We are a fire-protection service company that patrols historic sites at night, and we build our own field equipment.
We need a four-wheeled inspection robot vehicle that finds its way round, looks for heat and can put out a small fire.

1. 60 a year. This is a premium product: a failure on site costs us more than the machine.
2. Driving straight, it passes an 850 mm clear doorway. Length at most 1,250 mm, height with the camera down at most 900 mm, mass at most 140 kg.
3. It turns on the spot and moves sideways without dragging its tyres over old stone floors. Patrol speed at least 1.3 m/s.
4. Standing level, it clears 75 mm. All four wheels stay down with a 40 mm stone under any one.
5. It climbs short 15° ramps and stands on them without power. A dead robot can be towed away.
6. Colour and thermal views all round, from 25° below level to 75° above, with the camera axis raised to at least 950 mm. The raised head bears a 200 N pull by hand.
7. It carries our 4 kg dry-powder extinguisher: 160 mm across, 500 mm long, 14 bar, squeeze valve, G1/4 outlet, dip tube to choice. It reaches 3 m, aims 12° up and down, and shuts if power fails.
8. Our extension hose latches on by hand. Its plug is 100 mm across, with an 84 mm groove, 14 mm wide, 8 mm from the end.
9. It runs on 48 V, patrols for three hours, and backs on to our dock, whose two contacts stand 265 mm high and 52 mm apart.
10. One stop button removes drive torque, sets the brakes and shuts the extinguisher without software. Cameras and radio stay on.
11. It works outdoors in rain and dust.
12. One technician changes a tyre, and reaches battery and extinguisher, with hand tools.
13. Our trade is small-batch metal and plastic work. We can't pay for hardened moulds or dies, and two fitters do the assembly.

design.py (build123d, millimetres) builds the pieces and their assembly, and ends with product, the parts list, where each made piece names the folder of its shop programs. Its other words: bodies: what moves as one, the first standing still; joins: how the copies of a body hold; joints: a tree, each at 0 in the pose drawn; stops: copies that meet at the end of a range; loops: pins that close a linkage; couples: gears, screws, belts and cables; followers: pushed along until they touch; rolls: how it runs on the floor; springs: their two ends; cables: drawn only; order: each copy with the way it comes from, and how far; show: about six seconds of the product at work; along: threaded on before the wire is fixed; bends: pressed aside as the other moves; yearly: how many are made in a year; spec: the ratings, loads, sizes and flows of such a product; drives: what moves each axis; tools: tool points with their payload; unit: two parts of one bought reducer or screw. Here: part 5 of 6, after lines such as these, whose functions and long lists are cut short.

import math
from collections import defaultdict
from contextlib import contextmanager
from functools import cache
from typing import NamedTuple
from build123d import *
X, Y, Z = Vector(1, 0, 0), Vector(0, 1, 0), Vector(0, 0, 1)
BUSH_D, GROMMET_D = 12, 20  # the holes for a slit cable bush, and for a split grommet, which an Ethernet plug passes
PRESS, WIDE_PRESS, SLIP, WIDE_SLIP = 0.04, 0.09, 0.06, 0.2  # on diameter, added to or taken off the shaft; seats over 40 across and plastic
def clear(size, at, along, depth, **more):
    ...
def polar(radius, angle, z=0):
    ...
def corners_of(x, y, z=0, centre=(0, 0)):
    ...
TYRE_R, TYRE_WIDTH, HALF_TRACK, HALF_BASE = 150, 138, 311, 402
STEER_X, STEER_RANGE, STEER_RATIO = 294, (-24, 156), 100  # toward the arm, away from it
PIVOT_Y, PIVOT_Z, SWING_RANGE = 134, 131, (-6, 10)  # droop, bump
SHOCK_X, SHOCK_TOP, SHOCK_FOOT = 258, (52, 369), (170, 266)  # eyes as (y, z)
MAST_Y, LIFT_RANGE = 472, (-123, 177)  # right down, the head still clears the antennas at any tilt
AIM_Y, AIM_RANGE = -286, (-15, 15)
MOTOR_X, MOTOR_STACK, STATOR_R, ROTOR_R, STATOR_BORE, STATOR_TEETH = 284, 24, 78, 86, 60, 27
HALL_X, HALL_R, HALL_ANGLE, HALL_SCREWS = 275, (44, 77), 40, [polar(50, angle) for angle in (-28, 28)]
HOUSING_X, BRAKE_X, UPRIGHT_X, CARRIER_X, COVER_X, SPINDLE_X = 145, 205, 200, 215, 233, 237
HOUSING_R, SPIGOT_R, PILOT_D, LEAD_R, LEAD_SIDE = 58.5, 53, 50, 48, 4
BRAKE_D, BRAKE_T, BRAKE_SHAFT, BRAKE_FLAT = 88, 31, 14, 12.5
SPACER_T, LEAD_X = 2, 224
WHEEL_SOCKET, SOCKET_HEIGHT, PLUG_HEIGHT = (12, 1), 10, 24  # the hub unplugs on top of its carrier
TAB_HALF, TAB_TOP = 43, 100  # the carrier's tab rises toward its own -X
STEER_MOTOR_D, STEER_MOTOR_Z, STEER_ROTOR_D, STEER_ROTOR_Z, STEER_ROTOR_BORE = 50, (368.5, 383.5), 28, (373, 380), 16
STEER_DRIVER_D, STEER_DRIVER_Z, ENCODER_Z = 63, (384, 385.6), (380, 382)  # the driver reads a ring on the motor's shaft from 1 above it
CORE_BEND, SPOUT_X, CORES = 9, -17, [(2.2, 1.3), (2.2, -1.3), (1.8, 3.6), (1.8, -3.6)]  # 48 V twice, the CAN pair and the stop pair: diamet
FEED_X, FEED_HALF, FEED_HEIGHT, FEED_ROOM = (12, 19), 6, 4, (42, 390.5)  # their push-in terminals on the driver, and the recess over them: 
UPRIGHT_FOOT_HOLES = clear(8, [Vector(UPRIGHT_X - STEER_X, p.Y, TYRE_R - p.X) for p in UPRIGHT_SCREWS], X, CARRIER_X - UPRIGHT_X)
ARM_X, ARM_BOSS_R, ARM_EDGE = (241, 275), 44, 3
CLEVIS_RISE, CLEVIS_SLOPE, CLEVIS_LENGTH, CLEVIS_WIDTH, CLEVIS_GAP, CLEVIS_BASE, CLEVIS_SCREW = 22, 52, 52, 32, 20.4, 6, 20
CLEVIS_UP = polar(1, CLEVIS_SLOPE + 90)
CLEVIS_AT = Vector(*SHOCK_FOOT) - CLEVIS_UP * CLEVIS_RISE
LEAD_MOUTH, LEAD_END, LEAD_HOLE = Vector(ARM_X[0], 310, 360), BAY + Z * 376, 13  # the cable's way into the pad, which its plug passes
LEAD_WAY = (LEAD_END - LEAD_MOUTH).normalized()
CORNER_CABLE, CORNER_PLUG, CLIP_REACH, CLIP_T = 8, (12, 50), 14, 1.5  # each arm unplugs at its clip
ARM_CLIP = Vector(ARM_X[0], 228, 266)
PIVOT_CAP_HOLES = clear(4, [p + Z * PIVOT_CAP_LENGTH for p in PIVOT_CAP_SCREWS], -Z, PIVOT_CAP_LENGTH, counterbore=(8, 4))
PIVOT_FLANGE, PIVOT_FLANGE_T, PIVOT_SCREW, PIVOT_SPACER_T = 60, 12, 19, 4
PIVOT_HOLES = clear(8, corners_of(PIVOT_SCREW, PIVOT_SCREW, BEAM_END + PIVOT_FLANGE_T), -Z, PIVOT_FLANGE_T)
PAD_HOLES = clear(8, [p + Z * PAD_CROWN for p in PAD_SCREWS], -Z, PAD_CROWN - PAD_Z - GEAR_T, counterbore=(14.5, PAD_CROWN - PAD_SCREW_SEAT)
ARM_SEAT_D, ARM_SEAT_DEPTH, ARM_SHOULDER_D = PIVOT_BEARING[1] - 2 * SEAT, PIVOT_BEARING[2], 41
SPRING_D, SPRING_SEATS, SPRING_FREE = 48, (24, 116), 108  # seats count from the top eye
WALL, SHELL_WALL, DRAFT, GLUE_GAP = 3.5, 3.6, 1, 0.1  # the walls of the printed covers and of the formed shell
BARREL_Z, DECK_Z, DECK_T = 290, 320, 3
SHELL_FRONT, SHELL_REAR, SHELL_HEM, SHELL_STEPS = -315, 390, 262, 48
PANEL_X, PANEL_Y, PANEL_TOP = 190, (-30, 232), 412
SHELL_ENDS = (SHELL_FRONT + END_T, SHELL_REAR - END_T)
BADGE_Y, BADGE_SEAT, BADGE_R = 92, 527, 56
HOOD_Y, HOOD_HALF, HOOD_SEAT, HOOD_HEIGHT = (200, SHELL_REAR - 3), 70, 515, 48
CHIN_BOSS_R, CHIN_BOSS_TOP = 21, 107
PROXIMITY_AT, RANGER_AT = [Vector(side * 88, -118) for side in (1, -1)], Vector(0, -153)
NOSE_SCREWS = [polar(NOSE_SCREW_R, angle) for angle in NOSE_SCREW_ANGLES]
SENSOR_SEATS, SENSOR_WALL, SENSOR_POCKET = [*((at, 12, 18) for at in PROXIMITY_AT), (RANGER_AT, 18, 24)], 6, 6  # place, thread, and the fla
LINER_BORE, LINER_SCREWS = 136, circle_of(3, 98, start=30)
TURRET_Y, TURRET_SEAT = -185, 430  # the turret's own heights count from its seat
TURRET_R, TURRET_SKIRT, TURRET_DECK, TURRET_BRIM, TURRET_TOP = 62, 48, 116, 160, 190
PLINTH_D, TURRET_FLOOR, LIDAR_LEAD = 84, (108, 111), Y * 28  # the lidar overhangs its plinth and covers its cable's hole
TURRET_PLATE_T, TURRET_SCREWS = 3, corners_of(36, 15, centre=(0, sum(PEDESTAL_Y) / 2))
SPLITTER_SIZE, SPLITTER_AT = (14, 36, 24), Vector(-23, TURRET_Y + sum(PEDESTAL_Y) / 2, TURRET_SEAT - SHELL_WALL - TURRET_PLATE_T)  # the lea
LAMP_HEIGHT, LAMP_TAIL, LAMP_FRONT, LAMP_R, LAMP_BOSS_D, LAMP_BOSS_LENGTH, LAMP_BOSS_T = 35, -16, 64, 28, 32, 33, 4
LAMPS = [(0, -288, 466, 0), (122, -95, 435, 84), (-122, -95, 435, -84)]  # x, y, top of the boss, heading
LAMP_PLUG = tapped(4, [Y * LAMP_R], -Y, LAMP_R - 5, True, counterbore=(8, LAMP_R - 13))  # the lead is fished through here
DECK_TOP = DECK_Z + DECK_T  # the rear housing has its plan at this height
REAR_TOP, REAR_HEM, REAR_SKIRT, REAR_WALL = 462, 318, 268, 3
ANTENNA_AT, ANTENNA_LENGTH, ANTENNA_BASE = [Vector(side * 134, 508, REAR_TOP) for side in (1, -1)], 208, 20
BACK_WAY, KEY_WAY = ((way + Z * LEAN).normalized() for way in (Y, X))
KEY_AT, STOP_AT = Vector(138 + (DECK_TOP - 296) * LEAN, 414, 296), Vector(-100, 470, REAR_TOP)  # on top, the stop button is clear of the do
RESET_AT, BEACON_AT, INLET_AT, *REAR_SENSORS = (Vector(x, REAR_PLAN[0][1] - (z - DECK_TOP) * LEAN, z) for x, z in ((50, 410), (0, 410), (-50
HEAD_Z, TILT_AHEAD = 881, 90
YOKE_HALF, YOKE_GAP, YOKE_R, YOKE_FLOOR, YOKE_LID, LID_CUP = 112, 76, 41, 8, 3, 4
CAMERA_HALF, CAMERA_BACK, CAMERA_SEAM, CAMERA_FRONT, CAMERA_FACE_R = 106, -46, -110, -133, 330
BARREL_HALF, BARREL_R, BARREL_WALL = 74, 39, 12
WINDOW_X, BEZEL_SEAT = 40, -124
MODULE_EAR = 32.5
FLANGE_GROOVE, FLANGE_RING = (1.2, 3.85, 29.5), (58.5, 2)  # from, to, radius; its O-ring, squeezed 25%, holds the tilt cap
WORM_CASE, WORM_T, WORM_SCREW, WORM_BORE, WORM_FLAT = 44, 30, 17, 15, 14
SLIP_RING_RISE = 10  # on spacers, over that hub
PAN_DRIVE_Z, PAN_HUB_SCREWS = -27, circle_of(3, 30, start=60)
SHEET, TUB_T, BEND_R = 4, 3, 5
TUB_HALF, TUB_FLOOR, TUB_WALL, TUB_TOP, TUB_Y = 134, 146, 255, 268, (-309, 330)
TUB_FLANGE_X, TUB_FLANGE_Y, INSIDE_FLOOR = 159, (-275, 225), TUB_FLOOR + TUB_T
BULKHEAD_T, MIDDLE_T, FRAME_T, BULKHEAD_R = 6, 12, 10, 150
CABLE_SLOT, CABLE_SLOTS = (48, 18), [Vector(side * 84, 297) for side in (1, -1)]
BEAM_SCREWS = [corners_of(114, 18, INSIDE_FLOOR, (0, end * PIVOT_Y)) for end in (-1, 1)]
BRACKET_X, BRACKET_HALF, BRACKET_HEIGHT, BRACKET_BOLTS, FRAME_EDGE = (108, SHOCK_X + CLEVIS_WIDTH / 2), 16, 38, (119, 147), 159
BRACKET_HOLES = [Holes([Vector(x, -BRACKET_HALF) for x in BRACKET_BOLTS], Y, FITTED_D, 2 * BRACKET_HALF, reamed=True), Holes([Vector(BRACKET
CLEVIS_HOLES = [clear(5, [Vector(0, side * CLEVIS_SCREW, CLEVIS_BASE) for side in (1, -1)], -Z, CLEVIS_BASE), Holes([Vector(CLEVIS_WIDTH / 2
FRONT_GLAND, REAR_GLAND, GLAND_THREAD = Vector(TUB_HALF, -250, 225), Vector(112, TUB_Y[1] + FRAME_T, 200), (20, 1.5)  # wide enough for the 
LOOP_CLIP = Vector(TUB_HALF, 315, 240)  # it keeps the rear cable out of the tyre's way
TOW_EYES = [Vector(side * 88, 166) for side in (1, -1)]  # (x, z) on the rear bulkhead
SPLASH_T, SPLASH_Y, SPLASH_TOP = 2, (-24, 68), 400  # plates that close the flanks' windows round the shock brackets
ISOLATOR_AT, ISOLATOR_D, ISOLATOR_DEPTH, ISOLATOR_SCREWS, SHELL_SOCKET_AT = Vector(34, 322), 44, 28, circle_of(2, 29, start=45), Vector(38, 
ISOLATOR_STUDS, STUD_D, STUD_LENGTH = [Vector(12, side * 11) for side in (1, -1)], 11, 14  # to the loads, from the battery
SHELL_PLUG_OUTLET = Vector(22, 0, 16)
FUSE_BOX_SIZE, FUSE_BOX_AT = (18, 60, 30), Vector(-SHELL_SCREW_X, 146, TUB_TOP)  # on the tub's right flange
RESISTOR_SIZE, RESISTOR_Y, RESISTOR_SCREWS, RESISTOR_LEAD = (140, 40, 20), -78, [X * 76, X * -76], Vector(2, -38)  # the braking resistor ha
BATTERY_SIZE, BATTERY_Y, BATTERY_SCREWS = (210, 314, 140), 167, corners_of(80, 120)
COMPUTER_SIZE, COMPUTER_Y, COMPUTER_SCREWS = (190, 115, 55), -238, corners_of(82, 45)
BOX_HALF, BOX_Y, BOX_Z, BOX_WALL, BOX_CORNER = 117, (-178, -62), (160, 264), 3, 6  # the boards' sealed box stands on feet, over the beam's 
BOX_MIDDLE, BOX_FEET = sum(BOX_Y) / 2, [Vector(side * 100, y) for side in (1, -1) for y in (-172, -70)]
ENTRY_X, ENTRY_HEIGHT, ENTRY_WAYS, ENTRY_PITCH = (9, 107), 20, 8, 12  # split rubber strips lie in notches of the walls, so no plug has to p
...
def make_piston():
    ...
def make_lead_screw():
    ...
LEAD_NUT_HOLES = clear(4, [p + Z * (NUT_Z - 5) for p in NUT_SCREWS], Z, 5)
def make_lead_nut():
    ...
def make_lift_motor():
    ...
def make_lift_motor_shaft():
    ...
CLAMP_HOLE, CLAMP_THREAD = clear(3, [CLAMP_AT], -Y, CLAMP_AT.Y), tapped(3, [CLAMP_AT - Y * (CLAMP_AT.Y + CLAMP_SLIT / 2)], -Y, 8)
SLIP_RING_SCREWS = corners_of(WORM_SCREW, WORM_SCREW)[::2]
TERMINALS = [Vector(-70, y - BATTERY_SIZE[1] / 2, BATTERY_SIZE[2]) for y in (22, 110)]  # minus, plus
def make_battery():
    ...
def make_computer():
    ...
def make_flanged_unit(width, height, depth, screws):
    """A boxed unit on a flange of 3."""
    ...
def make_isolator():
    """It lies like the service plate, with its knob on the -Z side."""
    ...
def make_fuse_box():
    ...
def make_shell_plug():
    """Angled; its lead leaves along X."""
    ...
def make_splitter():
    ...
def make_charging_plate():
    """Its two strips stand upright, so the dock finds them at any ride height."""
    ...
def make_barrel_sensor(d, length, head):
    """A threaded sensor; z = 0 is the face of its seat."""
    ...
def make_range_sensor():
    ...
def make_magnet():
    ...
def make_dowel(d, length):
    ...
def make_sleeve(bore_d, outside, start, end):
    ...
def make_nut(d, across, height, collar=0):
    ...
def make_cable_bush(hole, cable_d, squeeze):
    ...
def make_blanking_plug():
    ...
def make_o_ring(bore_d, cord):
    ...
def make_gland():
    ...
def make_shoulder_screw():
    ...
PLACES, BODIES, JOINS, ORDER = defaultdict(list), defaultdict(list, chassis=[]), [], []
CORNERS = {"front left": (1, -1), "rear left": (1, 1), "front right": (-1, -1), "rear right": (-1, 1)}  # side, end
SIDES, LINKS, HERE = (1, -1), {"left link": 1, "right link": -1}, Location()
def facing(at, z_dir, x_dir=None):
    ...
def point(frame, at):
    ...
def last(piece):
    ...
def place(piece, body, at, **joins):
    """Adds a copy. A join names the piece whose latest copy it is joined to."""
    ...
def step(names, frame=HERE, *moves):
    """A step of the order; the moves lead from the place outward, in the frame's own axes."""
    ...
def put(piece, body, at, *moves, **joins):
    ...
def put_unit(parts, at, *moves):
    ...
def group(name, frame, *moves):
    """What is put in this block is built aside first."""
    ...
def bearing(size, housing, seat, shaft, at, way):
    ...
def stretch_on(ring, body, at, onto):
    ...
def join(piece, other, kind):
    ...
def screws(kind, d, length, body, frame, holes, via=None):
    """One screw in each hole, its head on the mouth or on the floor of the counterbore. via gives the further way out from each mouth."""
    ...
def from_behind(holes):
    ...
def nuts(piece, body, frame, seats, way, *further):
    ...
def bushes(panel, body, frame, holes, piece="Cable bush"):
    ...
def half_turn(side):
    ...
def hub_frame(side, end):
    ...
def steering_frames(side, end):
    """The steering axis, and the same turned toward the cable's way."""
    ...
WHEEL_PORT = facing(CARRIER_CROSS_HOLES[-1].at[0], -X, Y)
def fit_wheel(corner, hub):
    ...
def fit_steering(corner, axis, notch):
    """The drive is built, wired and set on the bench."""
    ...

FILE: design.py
def fit_corner(corner, side, end):
    arm, piece = f"{corner} arm", "Swing arm" if side == end else "Mirrored arm"
    frame, pivot = half_turn(side), Pos(0, end * PIVOT_Y, PIVOT_Z) * half_turn(side) * Rot(0, 90, 0)
    (axis, notch), hub = steering_frames(side, end), hub_frame(side, end)
    here = lambda v: Vector(side * v.X, end * v.Y, v.Z)
    slope, up = here(Vector(0, *tuple(polar(1, CLEVIS_SLOPE))[:2])), here(Vector(0, CLEVIS_UP.X, CLEVIS_UP.Y))
    clevis = facing(here(Vector(SHOCK_X, CLEVIS_AT.X, CLEVIS_AT.Y)), up, X * side)
    put("Pivot shaft", "chassis", pivot, Z * 20)
    screws("Cap", 8, 30, "chassis", pivot, PIVOT_HOLES)
    with group(arm, pivot, Z * 60):
        put(piece, arm, frame)
        for face, out in zip(ARM_X, (-1, 1)):
            seat = pivot * facing(Z * (face - out * ARM_SEAT_DEPTH), Z * out)
            step([place("Pivot cup", arm, seat, press=piece), place("Pivot cone", "chassis", seat)], seat, Z * 20)
        put("Shock clevis", arm, clevis, Z * 20)
        screws("Button", 5, 16, arm, clevis, CLEVIS_HOLES[0])
        clip = facing(here(ARM_CLIP), X * -side, up)
        with group(f"{corner} plug", clip, Z * 20):
            put("Cable clip", arm, clip)
            put("Corner plug", arm, clip * facing(clipped(CORNER_PLUG[0]), Y), Z * 35, clamp="Cable clip")
        screws("Button", 4, 10, arm, clip, clear(4, [Z * CLIP_T], -Z, CLIP_T))
        put("Cable seal", arm, facing(here(LEAD_MOUTH + LEAD_WAY * 12), here(LEAD_WAY)), Z * -40, press=piece)
        with group(f"{corner} steering", axis, Z * -45):
            fit_steering(corner, axis, notch)
        screws("Cap", 8, 30, arm, Pos(side * STEER_X, end * HALF_BASE), PAD_HOLES)
    put("Pivot spacer", "chassis", pivot * Pos(Z * ARM_X[1]), Z * 25)
    put("Shaft nut", "chassis", pivot * Pos(Z * (ARM_X[1] + PIVOT_SPACER_T)), Z * 20)
    put("Pivot cap", arm, pivot * Pos(Z * ARM_X[1]), Z * 25)
    screws("Cap", 4, 30, arm, pivot * Pos(Z * ARM_X[1]), PIVOT_CAP_HOLES)

    top, foot = (here(Vector(SHOCK_X, *eye)) for eye in (SHOCK_TOP, SHOCK_FOOT))
    shock, damper = facing(top, foot - top, X * side), f"{corner} damper"
    with group(f"{corner} shock", HERE, slope * 130 + up * 9):
        put_unit({"Damper body": damper, "Damper rod": f"{corner} damper rod"}, shock)
        put("Rear spring" if end > 0 else "Front spring", damper, shock * Pos(Z * SPRING_SEATS[0]), Z * -110)
        put("Preload ring", damper, shock * Pos(Z * SPRING_SEATS[0]), Z * -45)
    for eye, body in ((top, "chassis"), (foot, arm)):
        screws("Button", 8, 45, body, HERE, clear(8, [eye + X * side * CLEVIS_WIDTH / 2], X * -side, CLEVIS_WIDTH))
        nuts("Lock nut M8", body, HERE, [eye - X * side * CLEVIS_WIDTH / 2], X * -side)
    with group(f"{corner} hub motor", hub, Z * 240):
        fit_wheel(corner, hub)
    screws("Cap", 8, 30, f"{corner} upright", axis, UPRIGHT_FOOT_HOLES)
    put("Wheel plug", f"{corner} upright", hub * WHEEL_PORT, Z * 8)


def standing(y):
    """For the frames, whose Z points ahead."""
    return Pos(0, y) * Rot(90, 0, 0)


def splash_frame(side):
    return facing(X * (side * (FRAME_EDGE + SPLASH_T / 2) - SPLASH_T / 2), X, Y)


BULKHEAD, MIDDLE, BACK = standing(TUB_Y[0]), standing(MIDDLE_T / 2), standing(TUB_Y[1] + FRAME_T)
NOSE, AIM = Pos(Z * BARREL_Z) * standing(SHELL_FRONT), Pos(Z * BARREL_Z) * standing(AIM_Y)
MAST, HEAD, CAMERA = Pos(0, MAST_Y), Pos(0, MAST_Y, HEAD_Z), Pos(0, MAST_Y - TILT_AHEAD, HEAD_Z)
TURRET, CHARGER = Pos(0, TURRET_Y, TURRET_SEAT), standing(CRADLE_Y[1] + DECK_T) * Pos(CHARGER_AT)
ISOLATOR, SHELL_PORT = splash_frame(-1) * Pos(ISOLATOR_AT), splash_frame(-1) * facing(SHELL_SOCKET_AT, -Z, Y)


def fit_frame():
    put("Tub", "chassis", HERE)
    put("Front bulkhead", "chassis", BULKHEAD, Z * 20, weld="Tub")
    put("Middle frame", "chassis", MIDDLE, Y * 130, weld="Tub")
    for side in SIDES:
        for end in SIDES:
            foot = (side * (TUB_HALF - TUB_T - SHEET / 2) - end * SHEET / 2, end * MIDDLE_T / 2, 0)
            put("Frame stay", "chassis", facing(foot, X * end, Y * end), Y * 120, weld="Middle frame")
            join("Frame stay", "Tub", "weld")
        plate = "Splash plate" if side > 0 else "Service plate"
        put(plate, "chassis", splash_frame(side), Z * side * 20, weld="Tub")
        join(plate, "Middle frame", "weld")
    put("Rear bulkhead", "chassis", BACK, Z * -20, weld="Tub")
    for half in ("Left cradle", "Right cradle"):
        put(half, "chassis", HERE, Y * 20, weld="Rear bulkhead")
    join("Right cradle", "Left cradle", "weld")
    step([place("Tow eye", "chassis", BACK * facing(at, -Z, Y)) for at in TOW_EYES], BACK, Z * -20)
    bushes("Front bulkhead", "chassis", BULKHEAD, BULKHEAD_HOLES[1])
    for panel, frame, thickness in (("Middle frame", MIDDLE, MIDDLE_T), ("Rear bulkhead", BACK, FRAME_T)):
        step([place("Frame grommet", "chassis", frame * Pos(at + Z * thickness), press=panel) for at in CABLE_SLOTS], frame, Z * 20)
    for end, seats in zip((-1, 1), BEAM_SCREWS):
        put("Pivot beam", "chassis", Pos(0, end * PIVOT_Y), Z * -45)
        screws("Cap", 8, 16, "chassis", HERE, clear(8, seats, -Z, TUB_T))
    for side in SIDES:
        bracket, flank = Pos(Z * SHOCK_TOP[1]) * half_turn(side), lambda at, inward=0: Vector(side * (at.X - inward), at.Y, at.Z)
        put("Shock bracket", "chassis", bracket, X * 70)
        step([place("Shoulder screw", "chassis", bracket * facing(mouth, -Y)) for mouth in BRACKET_HOLES[0].at], bracket, Y * -45)
        nuts("Lock nut M8", "chassis", bracket, from_behind(BRACKET_HOLES[0]).at, Y)
        put("Cable gland", "chassis", facing(flank(FRONT_GLAND), X * side), Z * 15)
        nuts("Gland nut", "chassis", HERE, [flank(FRONT_GLAND, TUB_T)], X * -side)
        put("Cable gland", "chassis", facing(flank(REAR_GLAND), Y), Z * 15)
        clip = facing(flank(LOOP_CLIP), X * side, Z)
        put("Loop clip", "chassis", clip, Z * 15)
        screws("Button", 5, 12, "chassis", clip, clear(5, [Z * CLIP_T], -Z, CLIP_T))
        nuts("Lock nut M5", "chassis", HERE, [flank(LOOP_CLIP, TUB_T)], X * -side)


def fit_nose():
    out_of_the_tub = lambda _: [Z * -190, Y * 300]
    servo = AIM * facing(X * (AIM_HALF + SHEET), X, -Z)
    with group("aiming head", AIM, Z * -55, Y * 200):
        put("Aim bracket", "chassis", AIM)
        put("Aim bush", "chassis", AIM * facing(Z * 0, -X, Y), Z * -8, X * 90 + Z * -8, press="Aim bracket")
        put("Nozzle boot", "chassis", AIM, Z * 25, press="Aim bracket")
        put("Nozzle carrier", "nozzle", AIM, Z * 100)
        put("Aim pin", "nozzle", AIM * facing(X * -10, -X), Z * 55, press="Nozzle carrier")
        put_unit({"Aim servo": "chassis", "Aim shaft": "nozzle"}, servo, Z * 50)
        screws("Cap", 4, 8, "chassis", servo, from_behind(SERVO_HOLES))
        screws("Set", 5, 10, "nozzle", AIM, clear(5, [Vector(16, 14)], -Y, 10, counterbore=(5, 0)))
        put("Hose fitting", "nozzle", AIM * facing(Z * CARRIER_TAIL, -Z), Z * 20)
    screws("Cap", 5, 10, "chassis", AIM, from_behind(AIM_BASE_HOLES[0]), lambda _: [Z * -70, Y * 260])
    put("Nose liner", "chassis", NOSE, Z * 70)
    screws("Tapping", 4.2, 19, "chassis", BULKHEAD, clear(4, [p + Y * BARREL_Z for p in LINER_SCREWS], Z, BULKHEAD_T), out_of_the_tub)
    put("Nozzle seal", "nozzle", AIM * Pos(Z * (NOZZLE_SEAT - 4.75)), Z * 20)
    put("Nozzle", "nozzle", AIM, Z * 20)
    screws("Hex", 5, 16, "nozzle", AIM, from_behind(NOZZLE_HOLES[0]), lambda mouth: [Vector(mouth.X, mouth.Y), Z * 90])
    for link, side in LINKS.items():
        flank = AIM * half_turn(side)
        put("Link block", "nozzle", flank, X * 45)
        screws("Cap", 5, 40, "nozzle", flank, LINK_BLOCK_HOLES[0])
        put("Link spring", "nozzle", flank * facing(LINK_BLOCK_HOLES[2].at[0], X), Z * 40)
        put("Nozzle link", link, flank * Pos(Y * LINK_T / 2) * Rot(90, 0, 0), X * 40)
        screws("Cap", 5, 45, "nozzle", flank, LINK_BLOCK_HOLES[1])
        nuts("Lock nut M5", "nozzle", flank, from_behind(LINK_BLOCK_HOLES[1]).at, -Y)
    with group("nose", NOSE, Z * 150):
        put("Nose ring", "chassis", NOSE)
        for at, d, _ in SENSOR_SEATS:
            put(f"Nut M{d}", "chassis", NOSE * facing(at + Z * (CHIN_BOSS_TOP - SENSOR_WALL), -Z, X), Z * 110)
        step([place("Proximity sensor", "chassis", NOSE * Pos(at + Z * CHIN_BOSS_TOP)) for at in PROXIMITY_AT], NOSE, Z * 45)
        nuts("Nut M12", "chassis", NOSE, [at + Z * CHIN_BOSS_TOP for at in PROXIMITY_AT], Z)
        put("Range sensor", "chassis", NOSE * Pos(RANGER_AT + Z * CHIN_BOSS_TOP), Z * 35)
    screws("Tapping", 4.2, 19, "chassis", BULKHEAD, clear(4, [p + Y * BARREL_Z for p in NOSE_SCREWS], Z, BULKHEAD_T), out_of_the_tub)


def fit_electrics():
    put("Computer", "chassis", Pos(0, COMPUTER_Y, INSIDE_FLOOR), Z * 9, Y * 110, Z * 120, X * 270)
    screws("Button", 4, 10, "chassis", HERE, TUB_HOLES[2])
    for piece, at, points in FRAME_UNITS:
        seat = MIDDLE * Pos(*at, MIDDLE_T)
        put(piece, "chassis", seat, Z * 30)
        screws("Cap", 4, 10, "chassis", seat, clear(4, [p + Z * 3 for p in points], -Z, 3), lambda _: [Z * 50, Y * 260])
    resistor = facing((0, RESISTOR_Y, TUB_FLOOR), -Z, X)
    put("Braking resistor", "chassis", resistor, Z * 60)
    screws("Cap", 4, 12, "chassis", resistor, clear(4, [p + Z * 3 for p in RESISTOR_SCREWS], -Z, 3))
    nuts("Lock nut M4", "chassis", HERE, from_behind(TUB_HOLES[5]).at, Z)
    bushes("Tub", "chassis", HERE, TUB_HOLES[6])
    put("Isolator", "chassis", ISOLATOR, Z * -50)
    screws("Tapping", 4.2, 13, "chassis", ISOLATOR, ISOLATOR_HOLES)
    put("Shell socket", "chassis", SHELL_PORT, Z * 15)
    nuts("Nut M12", "chassis", SHELL_PORT, [Z * -SPLASH_T], -Z)
    put("Fuse box", "chassis", Pos(FUSE_BOX_AT), Z * 20)
    screws("Button", 4, 10, "chassis", HERE, FUSE_BOX_HOLES)
    with group("board box", HERE, Z * 260):
        put("Board box", "chassis", HERE)
        for piece, size, at in (("Power board", POWER_BOARD, POWER_BOARD_AT), ("Release board", RELEASE_BOARD, RELEASE_BOARD_AT)):
            put(piece, "chassis", Pos(at), Z * 100)
            screws("Tapping", 2.9, 9.5, "chassis", Pos(at + Z * BOARD_T), clear(3, board_holes(size), -Z, BOARD_T))
        strips = corners_of(sum(ENTRY_X) / 2, (BOX_Y[1] - BOX_Y[0] - BOX_WALL) / 2, ENTRY_Z, (0, BOX_MIDDLE))
        step([place("Entry strip", "chassis", Pos(at), press="Board box") for at in strips], HERE, Z * 25)
    screws("Tapping", 4.2, 13, "chassis", HERE, TUB_HOLES[3])
    lid = Pos(Z * LID_Z)
    with group("box lid", lid, Z * 20):
        put("Box lid", "chassis", lid)
        put("Box gasket", "chassis", lid, Z * -10, glue="Box lid")
    screws("Tapping", 4.2, 13, "chassis", lid, BOX_LID_HOLES)
    put("Battery", "chassis", Pos(0, BATTERY_Y, INSIDE_FLOOR), Z * 260)
    screws("Button", 6, 12, "chassis", HERE, TUB_HOLES[1])


def fit_extinguisher():
    fork, vessel, release = standing(FORK_Y), Pos(Z * CYLINDER_Z) * standing(CYLINDER_Y[1]), facing((RELEASE_X, TUB_Y[0], CYLINDER_Z), Y, X)
    step([place("Fork post", "chassis", MIDDLE * Pos(at + Z * MIDDLE_T)) for at in FORK_POSTS], MIDDLE, Y * 80)
    put("Neck fork", "chassis", fork, Y * 80)
    screws("Cap", 6, 80, "chassis", fork, FORK_HOLES)
    with group("release", release, Z * 20):
        put_unit({"Release actuator": "chassis", "Release rod": "release rod"}, release)
        put("Nut M6", "release rod", release * Pos(Z * ROD_END), Z * 10)
        put("Thrust pad", "release rod", release * Pos(Z * RELEASE_TIP), Z * 25)
    screws("Cap", 4, 10, "chassis", release, from_behind(RELEASE_HOLES), lambda _: [Z * 60, Y * -150])
    with group("extinguisher", HERE, Z * 180):
        step([place("Extinguisher", "chassis", vessel), place("Valve lever", "valve lever", Pos(LEVER_PIVOT) * Rot(90, 0, 0))])
        put("Hose fitting", "chassis", vessel * facing(OUTLET_THREAD.at[0], -Y), Z * 20)
    for name, frame, threads in (("front strap", MIDDLE, MIDDLE_STRAP_THREADS), ("rear strap", BACK, REAR_STRAP_THREADS)):
        hoop = frame * Pos(0, CYLINDER_Z, threads.at[0].Z)
        with group(name, hoop, Y * 100):
            put("Cylinder strap", "chassis", hoop)
            put("Strap liner", "chassis", hoop, Y * -100, glue="Cylinder strap")
        join("Strap liner", "Extinguisher", "clamp")
        screws("Cap", 5, 12, "chassis", frame, threads._replace(at=[p + Y * STRAP_T for p in threads.at]))

def fit_mast():
    motor = MAST * Pos(0, LIFT_MOTOR_Y)
    half_tooth = Rot(0, 0, 180 / GEAR_TEETH)
    put("Mast foot", "chassis", MAST)
    bearing("6001", "chassis", "Mast foot", "lead screw", MAST * Pos(Z * THRUST_Z), Z * 35)
    step([place("Retaining washer", "chassis", MAST * Pos(at)) for at in RETAINING_HOLES.at], MAST, Z * 35)
    screws("Button", 4, 10, "chassis", MAST * Pos(Z * RETAINING_WASHER[2]), RETAINING_HOLES)
    pipe = MAST * Pos(STANDPIPE_X, 0)
    with group("standpipe", pipe, Z * 40):
        put("Standpipe", "chassis", pipe, glue="Mast foot")
        for mouth, out in ((Z * SCREW_TOP, Z), (Vector(0, -STANDPIPE_LEG, STANDPIPE_Z), -Y)):
            put("Pipe bush", "chassis", pipe * facing(mouth, out), Z * 10, press="Standpipe")
    step([place("Lift motor", "chassis", motor), place("Lift motor shaft", "lift motor", motor * half_tooth)], MAST, Z * 60)
    screws("Button", 4, 25, "chassis", MAST, from_behind(FOOT_HOLES))
    put("Outer tube", "chassis", MAST, Z * 400)
    for holes in OUTER_TUBE_HOLES[:len(FOOT_SCREW_ANGLES)]:
        screws("Button", 5, 12, "chassis", MAST, holes)
    with group("ram", MAST, Z * 520):
        put_unit({"Lead screw": "lead screw", "Lead nut": "mast"}, MAST)
        with group("piston", MAST, Z * 240):
            put("Piston", "mast", MAST)
            put("Magnet", "mast", MAST * facing((0, PISTON_R - 3.5, MAGNET_Z), Y), Z * 10, press="Piston")
            for angle in PLUNGER_ANGLES:
                put("Plunger", "mast", MAST * facing(polar(OUTER_TUBE_D / 2 - OUTER_TUBE_WALL + PRESS, angle, PISTON_PLUNGER_Z), polar(-1, angle), -Z), Z * 30, X * 20)
        screws("Cap", 4, 16, "mast", MAST, LEAD_NUT_HOLES)
        put("Inner tube", "mast", MAST, Z * 215)
        for holes in INNER_TUBE_HOLES[:2]:
            screws("Countersunk", 4, 16, "mast", MAST, holes)
        put("Mast collar", "chassis", MAST, Z * 190)
        for side in SIDES:
            put("Guide pin", "chassis", MAST * facing((side * (INNER_TUBE_D / 2 - KEY_GROOVE + 0.2), 0, KEY_Z), X * side), Z * 25, press="Mast collar")
        for angle in PLUNGER_ANGLES:
            put("Plunger", "chassis", MAST * facing(polar(INNER_TUBE_D / 2 - PRESS, angle, COLLAR_PLUNGER_Z), polar(1, angle)), Z * 20)
        put("Scraper ring", "chassis", MAST * Pos(Z * COLLAR_TOP), Z * 150)
        screws("Button", 3, 12, "chassis", MAST * Pos(Z * COLLAR_TOP), SCRAPER_HOLES)
        put("Mast cap", "mast", MAST, Z * 30)
        for holes in INNER_TUBE_HOLES[2:]:
            screws("Countersunk", 4, 12, "mast", MAST, holes)
    for body, at in (("lead screw", MAST), ("lift motor", motor * half_tooth)):
        put("Lift gear", body, at, Z * -50)
        screws("Set", 5, 10, body, at, GEAR_SET_HOLE)
    for lift in LIFT_RANGE:
        put("Reed switch", "chassis", MAST * Pos(Z * (MAGNET_Z + lift)), Y * 15, glue="Outer tube")


def fit_tail():
    with group("mast", MAST, Z * 230):
        fit_mast()
    for holes in CRADLE_HOLES[:2]:
        screws("Cap", 5, 14, "chassis", HERE, holes)
    deck, cover = Pos(Z * DECK_Z), standing(CRADLE_Y[1] + DECK_T)
    with group("cradle cover", cover, Z * -20):
        put("Cradle cover", "chassis", cover)
        put("Contact block", "chassis", CHARGER, Z * -20)
        bushes("Contact block", "chassis", CHARGER, CHARGER_WAYS)
        put("Charging plate", "chassis", CHARGER * Pos(Z * -CHARGER_REACH), Z * -20)
        screws("Button", 4, 40, "chassis", cover, CHARGER_HOLES)
    screws("Button", 5, 12, "chassis", cover, COVER_SCREW_HOLES)
    with group("deck", HERE, Z * 470):
        put("Rear deck", "chassis", deck)
        bushes("Rear deck", "chassis", deck, from_behind(DECK_WAYS))
        bushes("Rear deck", "chassis", deck, from_behind(ROUTER_WAY), "Split grommet")
        for piece, at in (("Radio", RADIO_AT), ("Sounder", SOUNDER_AT)):
            put(piece, "chassis", deck * Pos(at + Z * DECK_T), Z * 20)
            screws("Button", 4, 10, "chassis", deck * Pos(at), clear(4, UNIT_SCREWS, Z, DECK_T))
    screws("Cap", 5, 16, "chassis", HERE, clear(5, DECK_SCREWS, -Z, DECK_T))
    nuts("Lock nut M5", "chassis", HERE, [p - Z * (DECK_T + SHEET) for p in DECK_SCREWS], -Z)
    with group("rear housing", HERE, Z * 520):
        put("Rear housing", "chassis", HERE)
        for at in ANTENNA_AT:
            put_unit({"Antenna base": "chassis", "Antenna": "chassis"}, Pos(at), Z * 20)
        nuts("Nut M8", "chassis", HERE, [at - Z * REAR_WALL for at in ANTENNA_AT], -Z)
        put("Stop button", "chassis", Pos(STOP_AT), Z * 35)
        nuts("Stop button nut", "chassis", HERE, [STOP_AT - Z * REAR_WALL], -Z, Z * -160)
        for piece, nut, at in (("Push button", "Push button nut", RESET_AT), ("Dock receiver", "Nut M18", BEACON_AT), ("Charging socket", "Charging socket nut", INLET_AT)):
            put(piece, "chassis", facing(at, BACK_WAY), Z * 35)
            nuts(nut, "chassis", HERE, [at - BACK_WAY * REAR_WALL], -BACK_WAY, Z * -160)
        step([place("Proximity sensor", "chassis", facing(at, BACK_WAY)) for at in REAR_SENSORS], HERE, BACK_WAY * 45)
        nuts("Nut M12", "chassis", HERE, REAR_SENSORS, BACK_WAY)
        nuts("Nut M12", "chassis", HERE, [at - BACK_WAY * REAR_WALL for at in REAR_SENSORS], -BACK_WAY, BACK_WAY * -14, Z * -120)
    screws("Tapping", 4.2, 16, "chassis", deck, REAR_SCREW_HOLES)
    for holes in OUTER_TUBE_HOLES[len(FOOT_SCREW_ANGLES):]:
        screws("Button", 5, 16, "chassis", MAST, holes)
    put("Key switch", "chassis", facing(KEY_AT, KEY_WAY), Z * 35)
    nuts("Key switch nut", "chassis", HERE, [KEY_AT - KEY_WAY * REAR_WALL], -KEY_WAY, Z * -170)


def fit_camera():
    put("Camera housing", "camera", CAMERA)
    for side in SIDES:
        end = CAMERA * facing(X * side * BARREL_HALF, X * side)
        put("Bearing sleeve", "camera", end, Z * 15, glue="Camera housing")
        bearing("6802", "camera", "Bearing sleeve", "yoke", end * Pos(Z * -5), Z * 15)
    drive = CAMERA * facing(X * (BARREL_HALF - BARREL_WALL), -X, -Y)
    step([place("Worm drive", "camera", drive), place("Worm wheel", "yoke", drive * half_turn(-1))], CAMERA, Y * -140)
    screws("Cap", 3, 16, "camera", CAMERA, TILT_DRIVE_HOLES)
    with group("camera face", CAMERA, Y * -60):
        put("Camera face", "camera", CAMERA)
        for side, module, window in ((-1, "Colour camera", "Glass window"), (1, "Thermal camera", "Germanium window")):
            seat, bezel = (CAMERA * Pos(side * WINDOW_X, 0) * standing(y) for y in (CAMERA_SEAM, BEZEL_SEAT))
            put("Window bezel", "camera", bezel, Z * 25, glue="Camera face")
            put(window, "camera", bezel * Pos(Z * 11), Z * 15, glue="Window bezel")
            put(module, "camera", seat, Z * -30)
            screws("Tapping", 2.9, 9.5, "camera", seat, clear(3, [Vector(ear * MODULE_EAR, 0, -2) for ear in SIDES], Z, 2))
        put("Window guard", "camera", bezel * Pos(Z * 15), Z * 15, glue="Window bezel")
    screws("Tapping", 2.9, 9.5, "camera", CAMERA, CAMERA_HOLES)


def clamp_worm_wheel(body, wheel, shaft):
    screws("Cap", 3, 12, body, wheel, CLAMP_HOLE, lambda _: [Y * 48])
    JOINS.append([last("Worm wheel"), shaft, "clamp"])


def fit_head():
    put("Pan post", "mast", MAST, Z * 15)
    screws("Cap", 4, 12, "mast", MAST, POST_HOLES)
    with group("pan hub", MAST, Z * 90):
        put("Pan hub", "yoke", MAST)
        for z, way in ((PAN_HUB_Z[0], -20), (PAN_HUB_Z[1] - 12, 20)):
            bearing("6004", "yoke", "Pan hub", "mast", MAST * Pos(Z * z), Z * way)
            join("Bearing 6004 inner ring", "Pan post", "press")
    put("Axle spacer", "mast", MAST * Pos(Z * PAN_HUB_Z[1]), Z * 55)
    put("Shaft nut", "mast", MAST * Pos(Z * (PAN_HUB_Z[1] + SPACER_T)), Z * 55)
    drive = HEAD * Pos(Z * PAN_DRIVE_Z)
    with group("yoke", HEAD, Z * 55):
        put("Yoke", "yoke", HEAD)
        put_unit({"Worm drive": "yoke", "Worm wheel": "mast"}, drive, Z * 4, Y * 6, Z * 70)
        screws("Cap", 3, 20, "yoke", HEAD, PAN_DRIVE_HOLES)
    screws("Cap", 4, 16, "yoke", HEAD, clear(4, [p + Z * (YOKE_FLOOR - YOKE_R) for p in PAN_HUB_SCREWS], -Z, YOKE_FLOOR))
    clamp_worm_wheel("mast", drive, "Pan post-1")
    bushes("Yoke", "yoke", HEAD, PAN_ACCESS, "Blanking plug")
    ring = drive * Pos(Z * (WORM_T + SLIP_RING_RISE))
    step([place("Slip ring spacer", "yoke", ring * Pos(p)) for p in SLIP_RING_SCREWS], ring, Z * 50)
    put_unit({"Slip ring case": "yoke", "Slip ring rotor": "mast"}, ring, Z * 50)
    join("Slip ring rotor", "Pan post", "glue")
    screws("Cap", 3, 20, "yoke", ring, clear(3, [p + Z * 2 for p in SLIP_RING_SCREWS], -Z, 2))
    with group("camera", CAMERA, Y * -90):
        fit_camera()
    for side in SIDES:
        cheek = CAMERA * facing(X * side * YOKE_HALF, X * side, Y)
        put("Trunnion", "yoke", cheek, Z * 90)
        screws("Tapping", 4.2, 16, "yoke", cheek, TRUNNION_HOLES)
        stretch_on("Tilt cap seal", "yoke", cheek * Pos(Z * sum(FLANGE_GROOVE[:2]) / 2), "Trunnion")
        put("Tilt cap", "yoke", cheek, Z * 15, press="Tilt cap seal")
    clamp_worm_wheel("yoke", PLACES["Worm wheel"][-1], "Trunnion-1")
    bushes("Camera housing", "camera", CAMERA, TILT_ACCESS, "Blanking plug")
    lid = HEAD * Pos(Z * (YOKE_R - YOKE_LID))
    put("Yoke lid", "yoke", lid, Z * 15)
    screws("Tapping", 4.2, 16, "yoke", lid, LID_HOLES)


def lamp_frame(x, y, top, heading):
    return Pos(x, y, top + LAMP_HEIGHT) * Rot(0, 0, heading) * Rot(90, 0, 0)


def fit_shell():
    put("Shell", "chassis", HERE)
    for seat in TUB_FLANGE_HOLES.at:
        piece, lug = "Long lug" if seat.Y > PANEL_Y[0] else "Short lug", facing(seat + Z * TUB_T, Z, X * seat.X)
        put(piece, "chassis", lug, X * -3, Z * -70, glue="Shell")
        put("Insert", "chassis", lug * Rot(180, 0, 0), Z * 70, press=piece)
    put("Collar ring", "chassis", Pos(Z * BARREL_Z) * standing(SHELL_ENDS[0] - GLUE_GAP), Z * 20, glue="Shell")
    put("Tail panel", "chassis", standing(SHELL_REAR + GLUE_GAP), Z * -20, glue="Shell")
    put("Hood", "chassis", Pos(Z * HOOD_SEAT), Z * 30, glue="Shell")
    put("Top cap", "chassis", Pos(0, BADGE_Y, BADGE_SEAT), Z * 20, glue="Shell")
    with group("turret", TURRET, Z * 40):
        put("Turret", "chassis", TURRET)
        put("Lidar", "chassis", TURRET * Pos(Z * TURRET_DECK), Z * 85)
        screws("Button", 4, 16, "chassis", TURRET, LIDAR_HOLES)
        put("Turret cap", "chassis", TURRET * Pos(Z * TURRET_TOP), Z * 20)
        screws("Tapping", 4.2, 16, "chassis", TURRET * Pos(Z * TURRET_TOP), TURRET_CAP_HOLES)
    backing = TURRET * Pos(Z * -(SHELL_WALL + TURRET_PLATE_T))
    put("Turret plate", "chassis", backing, Z * -170)
    screws("Tapping", 4.2, 19, "chassis", backing, TURRET_PLATE_HOLES)
    bushes("Turret plate", "chassis", backing, TURRET_WAY, "Split grommet")
    put("Splitter", "chassis", Pos(SPLITTER_AT), Z * -170, glue="Turret plate")
    for k, lamp in enumerate(LAMPS):
        pod, boss = lamp_frame(*lamp), Pos(*lamp[:3])
        put("Lamp boss", "chassis", boss, Z * 45, glue="Shell")
        with group(f"lamp {k + 1}", boss, Z * 45):
            put("Lamp pod", "chassis", pod)
            put("Lamp stalk", "chassis", boss, Z * -25)
            screws("Button", 4, 6, "chassis", pod, LAMP_PLUG)
            put("Lamp insert", "chassis", pod * Pos(Z * LAMP_FRONT), Z * 30)
            put("Lamp ring", "chassis", pod * Pos(Z * LAMP_FRONT), Z * 25, press="Lamp pod")
        nuts("Nut M10", "chassis", boss, [Z * -LAMP_BOSS_T], -Z)


fit_frame()
fit_nose()
fit_electrics()
fit_tail()
fit_extinguisher()
for name, signs in CORNERS.items():
    fit_corner(name, *signs)
fit_head()
with group("shell", HERE, Z * 142, Y * -900):  # this way it clears the parked head too; its one lead hangs free until it is on
    fit_shell()
screws("Cap", 5, 12, "chassis", HERE, TUB_FLANGE_HOLES, lambda _: [Z * -220])
put("Shell plug", "chassis", SHELL_PORT, Z * 30, X * -60, Z * 260)  # between the wheels, under the shock bracket

# ---------------------------------------------------------------- cables and the hose


def cable(d, *legs, finish="black rubber", radius=0):
    """Straight runs with a bend of three diameters, or of the radius given, at each corner. A leg is a body and the corners that it carries."""
    corners = [(body, Vector(at)) for body, *points in legs for at in points]
    runs = [b - a for (_, a), (_, b) in zip(corners, corners[1:])]
    wanted = [0, *(max((radius or 3.2 * d) * math.tan(math.radians(into.get_angle(out)) / 2), 2) for into, out in zip(runs, runs[1:])), 0]
    share = [min(1, 0.98 * run.length / max(a + b, 1)) for run, a, b in zip(runs, wanted, wanted[1:])]
    through = [[*corners[0], runs[0].normalized()]]
    for k, (body, at) in enumerate(corners[1:-1]):
        into, out, reach = runs[k].normalized(), runs[k + 1].normalized(), wanted[k + 1] * min(share[k:k + 2])
        through += [[body, at - into * reach, into], [body, at + out * reach, out]]
    return {"d": d, "finish": finish, "through": [*through, [*corners[-1], runs[-1].normalized()]]}


def wire(d, *corners, **more):
    return cable(d, ("chassis", *corners), **more)


def boxed(board_at, plug, x, end, reach, aside=0, rise=30, back=30):
    """From a plug on a board up and out through the way at x of the box's front (-1) or rear (1) entry strips, and on by the reach."""
    foot, wall = board_at + Vector(plug[0] + aside, plug[1], BOARD_T), BOX_Y[end > 0]
    return foot, foot + Z * rise, Vector(x, wall - end * back, ENTRY_Z), Vector(x, wall + end * reach, ENTRY_Z)


def from_power(plug, *way, **more):
    return boxed(POWER_BOARD_AT, POWER_PLUGS[plug], *way, **more)


def from_release(plug, *way, **more):
    return boxed(RELEASE_BOARD_AT, RELEASE_PLUGS[plug], *way, **more)


SOCKET_Y = COMPUTER_Y + COMPUTER_SIZE[1] / 2 - 12
SOCKET_REACH, SLOT_Z = BOX_Y[0] - SOCKET_Y, CABLE_SLOTS[0].Y


def from_computer(x, height):
    return (x, SOCKET_Y, INSIDE_FLOOR + COMPUTER_SIZE[2]), (x, SOCKET_Y, height)


def to_the_tail(x, start=-45):
    """Through the grommets of both frames, over the battery's edge."""
    return (x, start, SLOT_Z), (x, CRADLE_Y[0] + 14, SLOT_Z)


def corner_cables(corner, side, end):
    here = lambda *at: Vector(side * at[0], end * at[1], at[2])
    hub, arm, upright = hub_frame(side, end), f"{corner} arm", f"{corner} upright"
    in_hub = lambda *points: [point(hub, at) for at in points]
    if end < 0:
        _, y, z = here(*FRONT_GLAND)
        loop = [*from_power(corner, side * 88, end, 22, rise=20, back=38), here(92, y, z), here(190, y, z)]
    else:
        (x, _, z), held = REAR_GLAND, LOOP_CLIP + Vector(clipped(CORNER_CABLE).Z, 0, CLIP_REACH)
        loop = [*from_power(corner, side * 100, end, 12), here(122, -20, 228), here(122, 30, 222), here(x, 280, z), here(x, 395, z), here(x + 2, 395, held.Z), here(*(held + Y * 26)), here(*(held - Y * 25)), here(175, 235, 222)]
    up, slope = Vector(0, CLEVIS_UP.X, CLEVIS_UP.Y), Vector(0, CLEVIS_UP.Y, -CLEVIS_UP.X)
    plug, half = ARM_CLIP + up * CLIP_REACH - X * clipped(CORNER_PLUG[0]).Z, slope * CORNER_PLUG[1] / 2
    into_pad = [here(*at) for at in (plug + half, plug + half * 2, LEAD_MOUTH - LEAD_WAY * 15, LEAD_END + LEAD_WAY * 4.5)]
    driver, lead = DRIVER_X + 10, -LEAD_R - 0.5
    down = [here(STEER_X + SPOUT_X, HALF_BASE, SPOUT_Z), here(251, HALF_BASE, SPOUT_Z), *(point(hub * WHEEL_PORT, Z * (PLUG_HEIGHT + more)) for more in (12, 0))]
    hall = [polar(LEAD_R, angle, HALL_X - 8) for angle in (150, 105, 60)]
    axis, notch = steering_frames(side, end)
    feed = STEER_DRIVER_Z[1] + FEED_HEIGHT / 2
    cores = [cable(d, (upright, *(point(axis, (x, y, SPOUT_Z)) for x in (SPOUT_X, 0))), (arm, *(point(notch, (x, -y, feed)) for x in (0, FEED_X[0])))) for d, y in CORES]
    return [cable(CORNER_CABLE, ("chassis", *loop, here(185, 152, 191)), (arm, here(*(plug - half * 4)), here(*(plug - half)))),
            cable(CORNER_CABLE, (arm, *into_pad)),
            cable(2, (arm, *(here(STEER_X + STEER_MOTOR_D / 2 - 4, HALF_BASE, z) for z in (STEER_MOTOR_Z[1], STEER_DRIVER_Z[1])))),
            *cores,
            cable(6, (upright, *down)),
            cable(6, (upright, *in_hub((8 - TAB_TOP, LEAD_SIDE, LEAD_X), (lead + 4, LEAD_SIDE, LEAD_X + 2), (lead, LEAD_SIDE, driver)))),
            cable(5, (upright, *in_hub((lead, -LEAD_SIDE - 2, driver), (lead, -LEAD_SIDE - 2, MOTOR_X + 9)))),
            cable(3, (upright, *in_hub((lead, -1.3, driver), (lead, -1.3, 255), *hall, polar(60, 25, HALL_X - 10), polar(60, 20, HALL_X)))),
            cable(3, (upright, *in_hub((lead, 9, DRIVER_X + 6), polar(LEAD_R + 0.5, 158, driver + 2), polar(BRAKE_D / 2, 145, driver + 4)))),
            cable(2, (upright, *in_hub((lead + 1, LEAD_SIDE + 3, BRAKE_X - 5), polar(LEAD_R + 0.5, 158, BRAKE_X - 7), polar(BRAKE_D / 2, 145, BRAKE_X - 9))))]


def lamp_cable(lamp, *way):
    pod, (*at, top) = lamp_frame(*lamp), lamp[:3]
    return wire(3, point(pod, Z * (LAMP_FRONT - 20)), pod.position, (*at, top - 50), *way)


def at_splitter(x, y, down):
    return SPLITTER_AT + Vector(x, y, -down)


def sensor_cable(way, x, aside):
    above = point(NOSE, way[-1]).X, TUB_Y[0] + 8, 210
    return wire(3, *(point(NOSE, at) for at in way), above, (x, -240, 212), *from_release("sensors", x, -1, 30, aside=aside)[::-1])


def coil(turns, radius, start, end):
    """The retractile lead in the mast."""
    return [polar(radius, 45 * k, start + (end - start) * k / (8 * turns)) + Y * MAST_Y for k in range(8 * turns + 1)]


TILT_Y, POST_X, STUD_Z = MAST_Y - TILT_AHEAD, -TERMINALS[0].X, CONTACTORS_AT[0][1] + CONTACTOR_SIZE[1] / 2
CONVERTER_TOP, ENABLES = CONVERTER_AT[1] + CONVERTER_SIZE[1] / 2, [at + Vector(*plugs["enable"], BOARD_T) for at, plugs in ((POWER_BOARD_AT, POWER_PLUGS), (RELEASE_BOARD_AT, RELEASE_PLUGS))]
HEAD_JOINT = (94, -45, SLOT_Z)  # the head drives' supply joins the head's cable here
LOAD_STUD, BATTERY_STUD = (point(ISOLATOR, p + Z * (ISOLATOR_DEPTH + STUD_LENGTH - 4)) for p in ISOLATOR_STUDS)
PLUS_Y, SOCKET_TAIL, OVER_PLATE = BATTERY_Y + TERMINALS[1].Y, point(SHELL_PORT, Z * -8), point(SHELL_PORT, SHELL_PLUG_OUTLET + X * 23)
DOCK_WAYS = [point(CHARGER, at + X * 8) for at in CHARGER_WAYS.at]
CABLES = [
    *(each for corner, signs in CORNERS.items() for each in corner_cables(corner, *signs)),
    wire(8, (-POST_X - 12, PLUS_Y, 304), (BATTERY_STUD.X, PLUS_Y, 306), BATTERY_STUD + Y * STUD_D / 2, finish="red rubber"),
    wire(8, LOAD_STUD + X * 4, LOAD_STUD + X * 20, (-44, 62, 296), (POST_X, 62, SLOT_Z), (POST_X, -34, SLOT_Z), (POST_X, -34, STUD_Z), finish="red rubber"),
    wire(8, LOAD_STUD + Y * STUD_D / 2, LOAD_STUD + Y * 24, FUSE_BOX_AT + Vector(0, -22, 65), FUSE_BOX_AT + Vector(0, -22, FUSE_BOX_SIZE[2]), finish="red rubber"),
    wire(8, *((x, -18, STUD_Z + up) for x, up in ((98, 0), (98, 27), (44, 27), (44, 0))), finish="red rubber"),
    wire(8, *from_power("plus", 28, 1, 29, rise=20, back=38), (28, -33, STUD_Z), finish="red rubber"),
    wire(8, *from_power("minus", -16, 1, 26, rise=20, back=38), (-POST_X, -34, SLOT_Z), (-POST_X, 22, SLOT_Z)),
    wire(4, *from_power("tap", -52, 1, 12, rise=20, back=20), (-85, -46, SLOT_Z), (-85, 168, SLOT_Z), (-120, 168, 318), *(FUSE_BOX_AT + Z * up for up in (52, FUSE_BOX_SIZE[2])), finish="red rubber"),
    wire(5, *from_power("resistor", 16, 1, 22, rise=12, back=52), *(RESISTOR_LEAD + Z * z for z in (220, TUB_FLOOR - 14)), (RESISTOR_LEAD.X, RESISTOR_Y + RESISTOR_SIZE[1] / 2, TUB_FLOOR - 14)),
    wire(3, *from_computer(-6, 276), (-6, -44, 276), (-6, -44, 215), (-6, BATTERY_Y - BATTERY_SIZE[1] / 2, 215)),
    wire(4, *from_power("contactors", 40, 1, 16), (40, -46, STUD_Z)),
    wire(4, *((x, -30, STUD_Z - CONTACTOR_SIZE[1] - down) for x, down in ((44, 0), (44, 14), (76, 14), (76, 0)))),
    wire(6, DOCK_WAYS[0], DOCK_WAYS[0] - X * 30, (-POST_X, 420, DOCK_WAYS[0].Z), *to_the_tail(-POST_X, 270)[::-1], (-76, 230, 306), (-130, 210, 306), *(FUSE_BOX_AT + Vector(0, y, 22) for y in (44, FUSE_BOX_SIZE[1] / 2))),
    wire(4, FUSE_BOX_AT + Vector(FUSE_BOX_SIZE[0] / 2, -10, 16), (-112, 136, 284), (-112, 70, 284), (-112, 32, 304), (-POST_X - 12, 32, 304)),
    wire(6, DOCK_WAYS[1] + Y * 1.6, (-103, 542, DOCK_WAYS[1].Z), (-103, 521.6, 304), (-103, 521.6, 345), (-100, 536, INLET_AT.Z), INLET_AT + Vector(-8, -14)),
    wire(3, DOCK_WAYS[1] - Y * 3.1, (-98, 536, DOCK_WAYS[1].Z - 3), (-103, 516.9, 298), (-103, 516.9, REAR_SENSORS[1].Z), REAR_SENSORS[1] + Vector(-6, -35)),
    wire(4, *from_release("rear", 76, 1, 22), *to_the_tail(79, -34), (74, 400, 284), (103, 434.6, 280), (103, 434.6, 345), (84, 452, 360), *(REAR_SENSORS[0] - Y * back for back in (64, 40))),
    wire(3, REAR_SENSORS[1] + Vector(6, -32), (-40, 540, REAR_SENSORS[1].Z), (40, 540, REAR_SENSORS[0].Z), REAR_SENSORS[0] + Vector(-6, -32)),

    wire(3, REAR_SENSORS[0] + Vector(0, -32, 6), REAR_SENSORS[0] + Vector(0, -32, 16), (24, 531, 382), (24, 532, BEACON_AT.Z), BEACON_AT + Vector(9, -19)),
    wire(5, *from_power("converter", -28, 1, 14), (-28, -24, 210), (CONVERTER_AT[0] + CONVERTER_SIZE[0] / 2, -24, 210)),
    wire(4, *from_release("supply", -88, 1, 30), (-88, -24, CONVERTER_TOP)),
    wire(4, *from_computer(-70, 280), (-54, -75, 280), (-54, -50, 266), (-54, -16, 262), (-54, -16, CONVERTER_TOP)),
    wire(3, ENABLES[0], ENABLES[0] + Z * 45, ENABLES[1] + Z * 45, ENABLES[1]),
    wire(3, *from_power("bus", 16, -1, SOCKET_REACH), from_computer(16, 0)[0]),
    wire(3, *from_release("computer", -28, -1, SOCKET_REACH), from_computer(-28, 0)[0]),
    wire(4, *from_computer(9, 276), (9, -48, 276), (9, -38, IMU_AT[1]), (9, -22, IMU_AT[1])),
    wire(5, *from_computer(-48, 310), (-140, -130, 320), (-140, -40, 396), (-132, SOCKET_TAIL.Y, 398), SOCKET_TAIL + X * 21, SOCKET_TAIL),
    wire(3, *from_release("lamps", -64, -1, 24, back=20), (-66, -202, 296), (-146, -130, 316), (-146, -40, 394), (-140, SOCKET_TAIL.Y - 4, 394), SOCKET_TAIL + Vector(13, -4), SOCKET_TAIL - Y * 4),
    wire(7, point(SHELL_PORT, SHELL_PLUG_OUTLET), OVER_PLATE, OVER_PLATE + X * 57, (-120, -55, OVER_PLATE.Z), at_splitter(0, 36, 10), at_splitter(0, 18, 10)),
    wire(5, at_splitter(7, 0, 20), at_splitter(-SPLITTER_AT.X, 0, 20), point(TURRET, TURRET_WAY.at[0] + Z * 40), *(point(TURRET, LIDAR_LEAD + Z * (TURRET_DECK - down)) for down in (30, 0))),
    wire(6, *from_power("stop loop", 88, 1, 12), *to_the_tail(101, -32), (101, 368, SLOT_Z), (84, 386, KEY_AT.Z), (84, KEY_AT.Y, KEY_AT.Z), KEY_AT - X * 28),
    wire(5, KEY_AT + Vector(-20, 8), (103, 430, KEY_AT.Z), (103, 430, 352), (76, 450, 390), RESET_AT + Vector(28, -14), RESET_AT + Vector(8, -14)),
    wire(4, RESET_AT + Vector(0, -12, -8), RESET_AT + Vector(0, -12, -22), (-68, 539, 390), STOP_AT + Vector(32, 0, -16), STOP_AT + Vector(11, 0, -16)),
    wire(5, *from_computer(61, 285), *to_the_tail(86), (66, 372, 306), (36, 382, 302), (36, 412, 302), (36, 412, 355), (70, 456, 370), (RADIO_AT.X - 25, 460, 370)),
    wire(3, (RADIO_AT.X + 12, 494, 403), (RADIO_AT.X + 12, 494, 420), ANTENNA_AT[0] - Z * 28, ANTENNA_AT[0] - Z * 12),
    wire(3, (RADIO_AT.X - 12, 494, 403), (RADIO_AT.X - 12, 494, 434), (60, 535, 434), (-60, 535, 434), ANTENNA_AT[1] - Z * 28, ANTENNA_AT[1] - Z * 12),
    wire(5, *from_release("lift", -76, 1, 12), *to_the_tail(-102, -32), (-72, 384, 312), (-8, 388, 312), (-8, 388, MOTOR_SEAT + 88)),
    wire(3, *from_release("limits", -64, 1, 12), *to_the_tail(-96, -38), (-70, 366, 306), (-32, 372, 306), (-32, 409, 303), (-32, 409, 345), (-72, 472, 350), (-30, 530, 380), (-22, 525, 432), (-2, 525, 448),
         (-2, 525, MAGNET_Z + LIFT_RANGE[1] - 12)),
    wire(3, (2, 525, MAGNET_Z + LIFT_RANGE[0] + 12), (2, 525, MAGNET_Z + LIFT_RANGE[1] - 12)),
    wire(3, *from_release("sounder", -40, 1, 12), (-46, -56, 290), *to_the_tail(-91, -54), (-96, 376, 280), (-102, 450, 300), SOUNDER_AT + Z * 300, SOUNDER_AT + Z * (DECK_TOP + 16)),
    wire(4, (RELEASE_X, -260, CYLINDER_Z - 17), (RELEASE_X, -260, 320), *from_release("release", -76, -1, 40)[::-1]),
    wire(3, (27, OUTLET_Y, CYLINDER_Z - 15), (27, OUTLET_Y, 300), (28, -205, 280), *from_release("pressure", 28, -1, 27)[::-1]),
    wire(4, (76, AIM_Y + 21, BARREL_Z), (76, -240, BARREL_Z), *from_release("aim", 76, -1, 36)[::-1]),
    lamp_cable(LAMPS[0], at_splitter(0, -50, 8), at_splitter(0, -18, 8)),
    lamp_cable(LAMPS[1], (60, -185, 400), at_splitter(0, -38, 18), at_splitter(0, -18, 18)),
    lamp_cable(LAMPS[2], (-92, -95, 385), (-66, -102, 411), at_splitter(-28, 8, 12), at_splitter(-7, 8, 12)),
    *(sensor_cable([at + Z * (CHIN_BOSS_TOP - 40), at + Z * -14], 52 * side, 3 * side) for at, side in zip(PROXIMITY_AT, SIDES)),
    sensor_cable([RANGER_AT + Z * (CHIN_BOSS_TOP - 26), (0, -150, 16), (0, -128, 10), (0, -128, -14)], -40, 0),
    wire(3, *from_release("head", 52, 1, 12), (56, -50, 282), (80, -50, 288), HEAD_JOINT),
    cable(5, ("chassis", *from_computer(68, 285), *to_the_tail(HEAD_JOINT[0]), (70, 372, 311), (36, 374, 311), (27, 394, FOOT_Z[1] + 20), (STANDPIPE_X, 412, STANDPIPE_Z), (STANDPIPE_X, MAST_Y, STANDPIPE_Z), (STANDPIPE_X, MAST_Y, SCREW_TOP + 16),
              *coil(2, 21, SCREW_TOP + 24, SCREW_TOP + 36)[1:]), ("mast", *coil(2, 21, 714, 726), (12, MAST_Y + 14, 732), (0, MAST_Y, 756), (0, MAST_Y, PAN_DRIVE_TOP + SLIP_RING_RISE - 7)), radius=STANDPIPE_BEND),
    cable(3, ("yoke", (12, MAST_Y, 906), (45, MAST_Y - 15, 906), (45, MAST_Y - 15, PAN_DRIVE_TOP - 1))),
    cable(4, ("yoke", (-12, MAST_Y, 906), (-60, MAST_Y, 895), (-94, MAST_Y - 32, HEAD_Z), (-94, TILT_Y, HEAD_Z)), ("camera", (-8, TILT_Y, HEAD_Z), (-8, TILT_Y - 22, HEAD_Z), (-28, TILT_Y - 36, HEAD_Z), (-28, TILT_Y - 50, HEAD_Z))),
    cable(3, ("camera", (-18, 292, HEAD_Z), (18, 292, HEAD_Z))),
    cable(3, ("camera", (-18, 322, HEAD_Z - 10), (33, 330, HEAD_Z - 14))),
    cable(14, ("chassis", (0, OUTLET_Y, CYLINDER_Z - OUTLET_DROP - FITTING), (0, OUTLET_Y, BARREL_Z), (0, -160, BARREL_Z)), ("nozzle", (0, AIM_Y - CARRIER_TAIL + FITTING, BARREL_Z))),
]


def copies(piece, shape):
    return [at * shape for at in PLACES[piece]]


if __name__ == "__main__":
    assembly = Compound(children=[
        *copies("Tub", make_tub()),  # Tub
        *copies("Front bulkhead", make_front_bulkhead()),  # Front bulkhead
        *copies("Middle frame", make_middle_frame()),  # Middle frame
        *copies("Frame stay", make_frame_stay()),  # Frame stay
        *copies("Splash plate", make_splash_plate()),  # Splash plate
        *copies("Service plate", make_service_plate()),  # Service plate
        *copies("Rear bulkhead", make_rear_bulkhead()),  # Rear bulkhead
        *copies("Left cradle", make_left_cradle()),  # Left cradle
        *copies("Right cradle", make_right_cradle()),  # Right cradle
        *copies("Cable bush", make_cable_bush(BUSH_D, 9.6, 0.2)),  # Cable bush
        *copies("Split grommet", make_cable_bush(GROMMET_D, 5.2, 0.9)),  # Split grommet
        *copies("Blanking plug", make_blanking_plug()),  # Blanking plug
        *copies("Frame grommet", make_frame_grommet()),  # Frame grommet
        *copies("Pivot beam", make_pivot_beam()),  # Pivot beam
        *copies("Shock bracket", make_shock_bracket()),  # Shock bracket
        *copies("Shoulder screw", make_shoulder_screw()),  # Shoulder screw
        *copies("Cable gland", make_gland()),  # Cable gland
        *copies("Gland nut", make_nut(GLAND_THREAD[0], 26, 6)),  # Gland nut
        *copies("Loop clip", make_cable_clip(CORNER_CABLE, 5)),  # Loop clip
        *copies("Aim bracket", make_aim_bracket()),  # Aim bracket
        *copies("Aim bush", make_aim_bush()),  # Aim bush
        *copies("Nozzle boot", make_nozzle_boot()),  # Nozzle boot
        *copies("Nozzle carrier", make_nozzle_carrier()),  # Nozzle carrier
        *copies("Aim pin", make_dowel(10, 44)),  # Aim pin
        *copies("Aim servo", make_aim_servo()),  # Aim servo
        *copies("Aim shaft", make_aim_shaft()),  # Aim shaft
        *copies("Hose fitting", make_hose_fitting()),  # Hose fitting
        *copies("Release actuator", make_release_case()),  # Release actuator
        *copies("Release rod", make_release_rod()),  # Release rod
        *copies("Thrust pad", make_thrust_pad()),  # Thrust pad
        *copies("Nose liner", make_nose_liner()),  # Nose liner
        *copies("Nozzle seal", make_o_ring(*NOZZLE_RING)),  # Nozzle seal
        *copies("Nozzle", make_nozzle()),  # Nozzle
        *copies("Link block", make_link_block()),  # Link block
        *copies("Link spring", make_link_spring()),  # Link spring
        *copies("Nozzle link", make_nozzle_link()),  # Nozzle link
        *copies("Nose ring", make_nose_ring()),  # Nose ring
        *copies("Proximity sensor", make_barrel_sensor(12, 40, 12)),  # Proximity sensor
        *copies("Range sensor", make_range_sensor()),  # Range sensor
        *copies("Computer", make_computer()),  # Computer
        *copies("Charging plate", make_charging_plate()),  # Charging plate
        *copies("Converter", make_flanged_unit(*CONVERTER_SIZE, CONVERTER_SCREWS)),  # Converter
        *copies("Contactor", make_flanged_unit(*CONTACTOR_SIZE, CONTACTOR_SCREWS)),  # Contactor
        *copies("Inertial unit", make_flanged_unit(*IMU_SIZE, IMU_SCREWS)),  # Inertial unit
        *copies("Board box", make_board_box()),  # Board box
        *copies("Entry strip", make_entry_strip()),  # Entry strip
        *copies("Box lid", make_box_lid()),  # Box lid
        *copies("Box gasket", make_box_gasket()),  # Box gasket
        *copies("Power board", make_power_board()),  # Power board
        *copies("Release board", make_release_board()),  # Release board
        *copies("Battery", make_battery()),  # Battery
        *copies("Isolator", make_isolator()),  # Isolator
        *copies("Fuse box", make_fuse_box()),  # Fuse box
        *copies("Braking resistor", make_flanged_unit(*RESISTOR_SIZE, RESISTOR_SCREWS)),  # Braking resistor
        *copies("Shell socket", make_wheel_socket()),  # Shell socket
        *copies("Shell plug", make_shell_plug()),  # Shell plug
        *copies("Splitter", make_splitter()),  # Splitter
        *copies("Mast foot", make_mast_foot()),  # Mast foot
        *copies("Retaining washer", make_sleeve(*RETAINING_WASHER[:2], 0, RETAINING_WASHER[2])),  # Retaining washer
        *copies("Standpipe", make_standpipe()),  # Standpipe
        *copies("Pipe bush", make_pipe_bush()),  # Pipe bush
        *copies("Lift motor", make_lift_motor()),  # Lift motor
        *copies("Lift motor shaft", make_lift_motor_shaft()),  # Lift motor shaft
        *copies("Outer tube", make_outer_tube()),  # Outer tube
        *copies("Lead screw", make_lead_screw()),  # Lead screw
        *copies("Lead nut", make_lead_nut()),  # Lead nut
        *copies("Piston", make_piston()),  # Piston
        *copies("Magnet", make_magnet()),  # Magnet
        *copies("Inner tube", make_inner_tube()),  # Inner tube
        *copies("Mast collar", make_mast_collar()),  # Mast collar
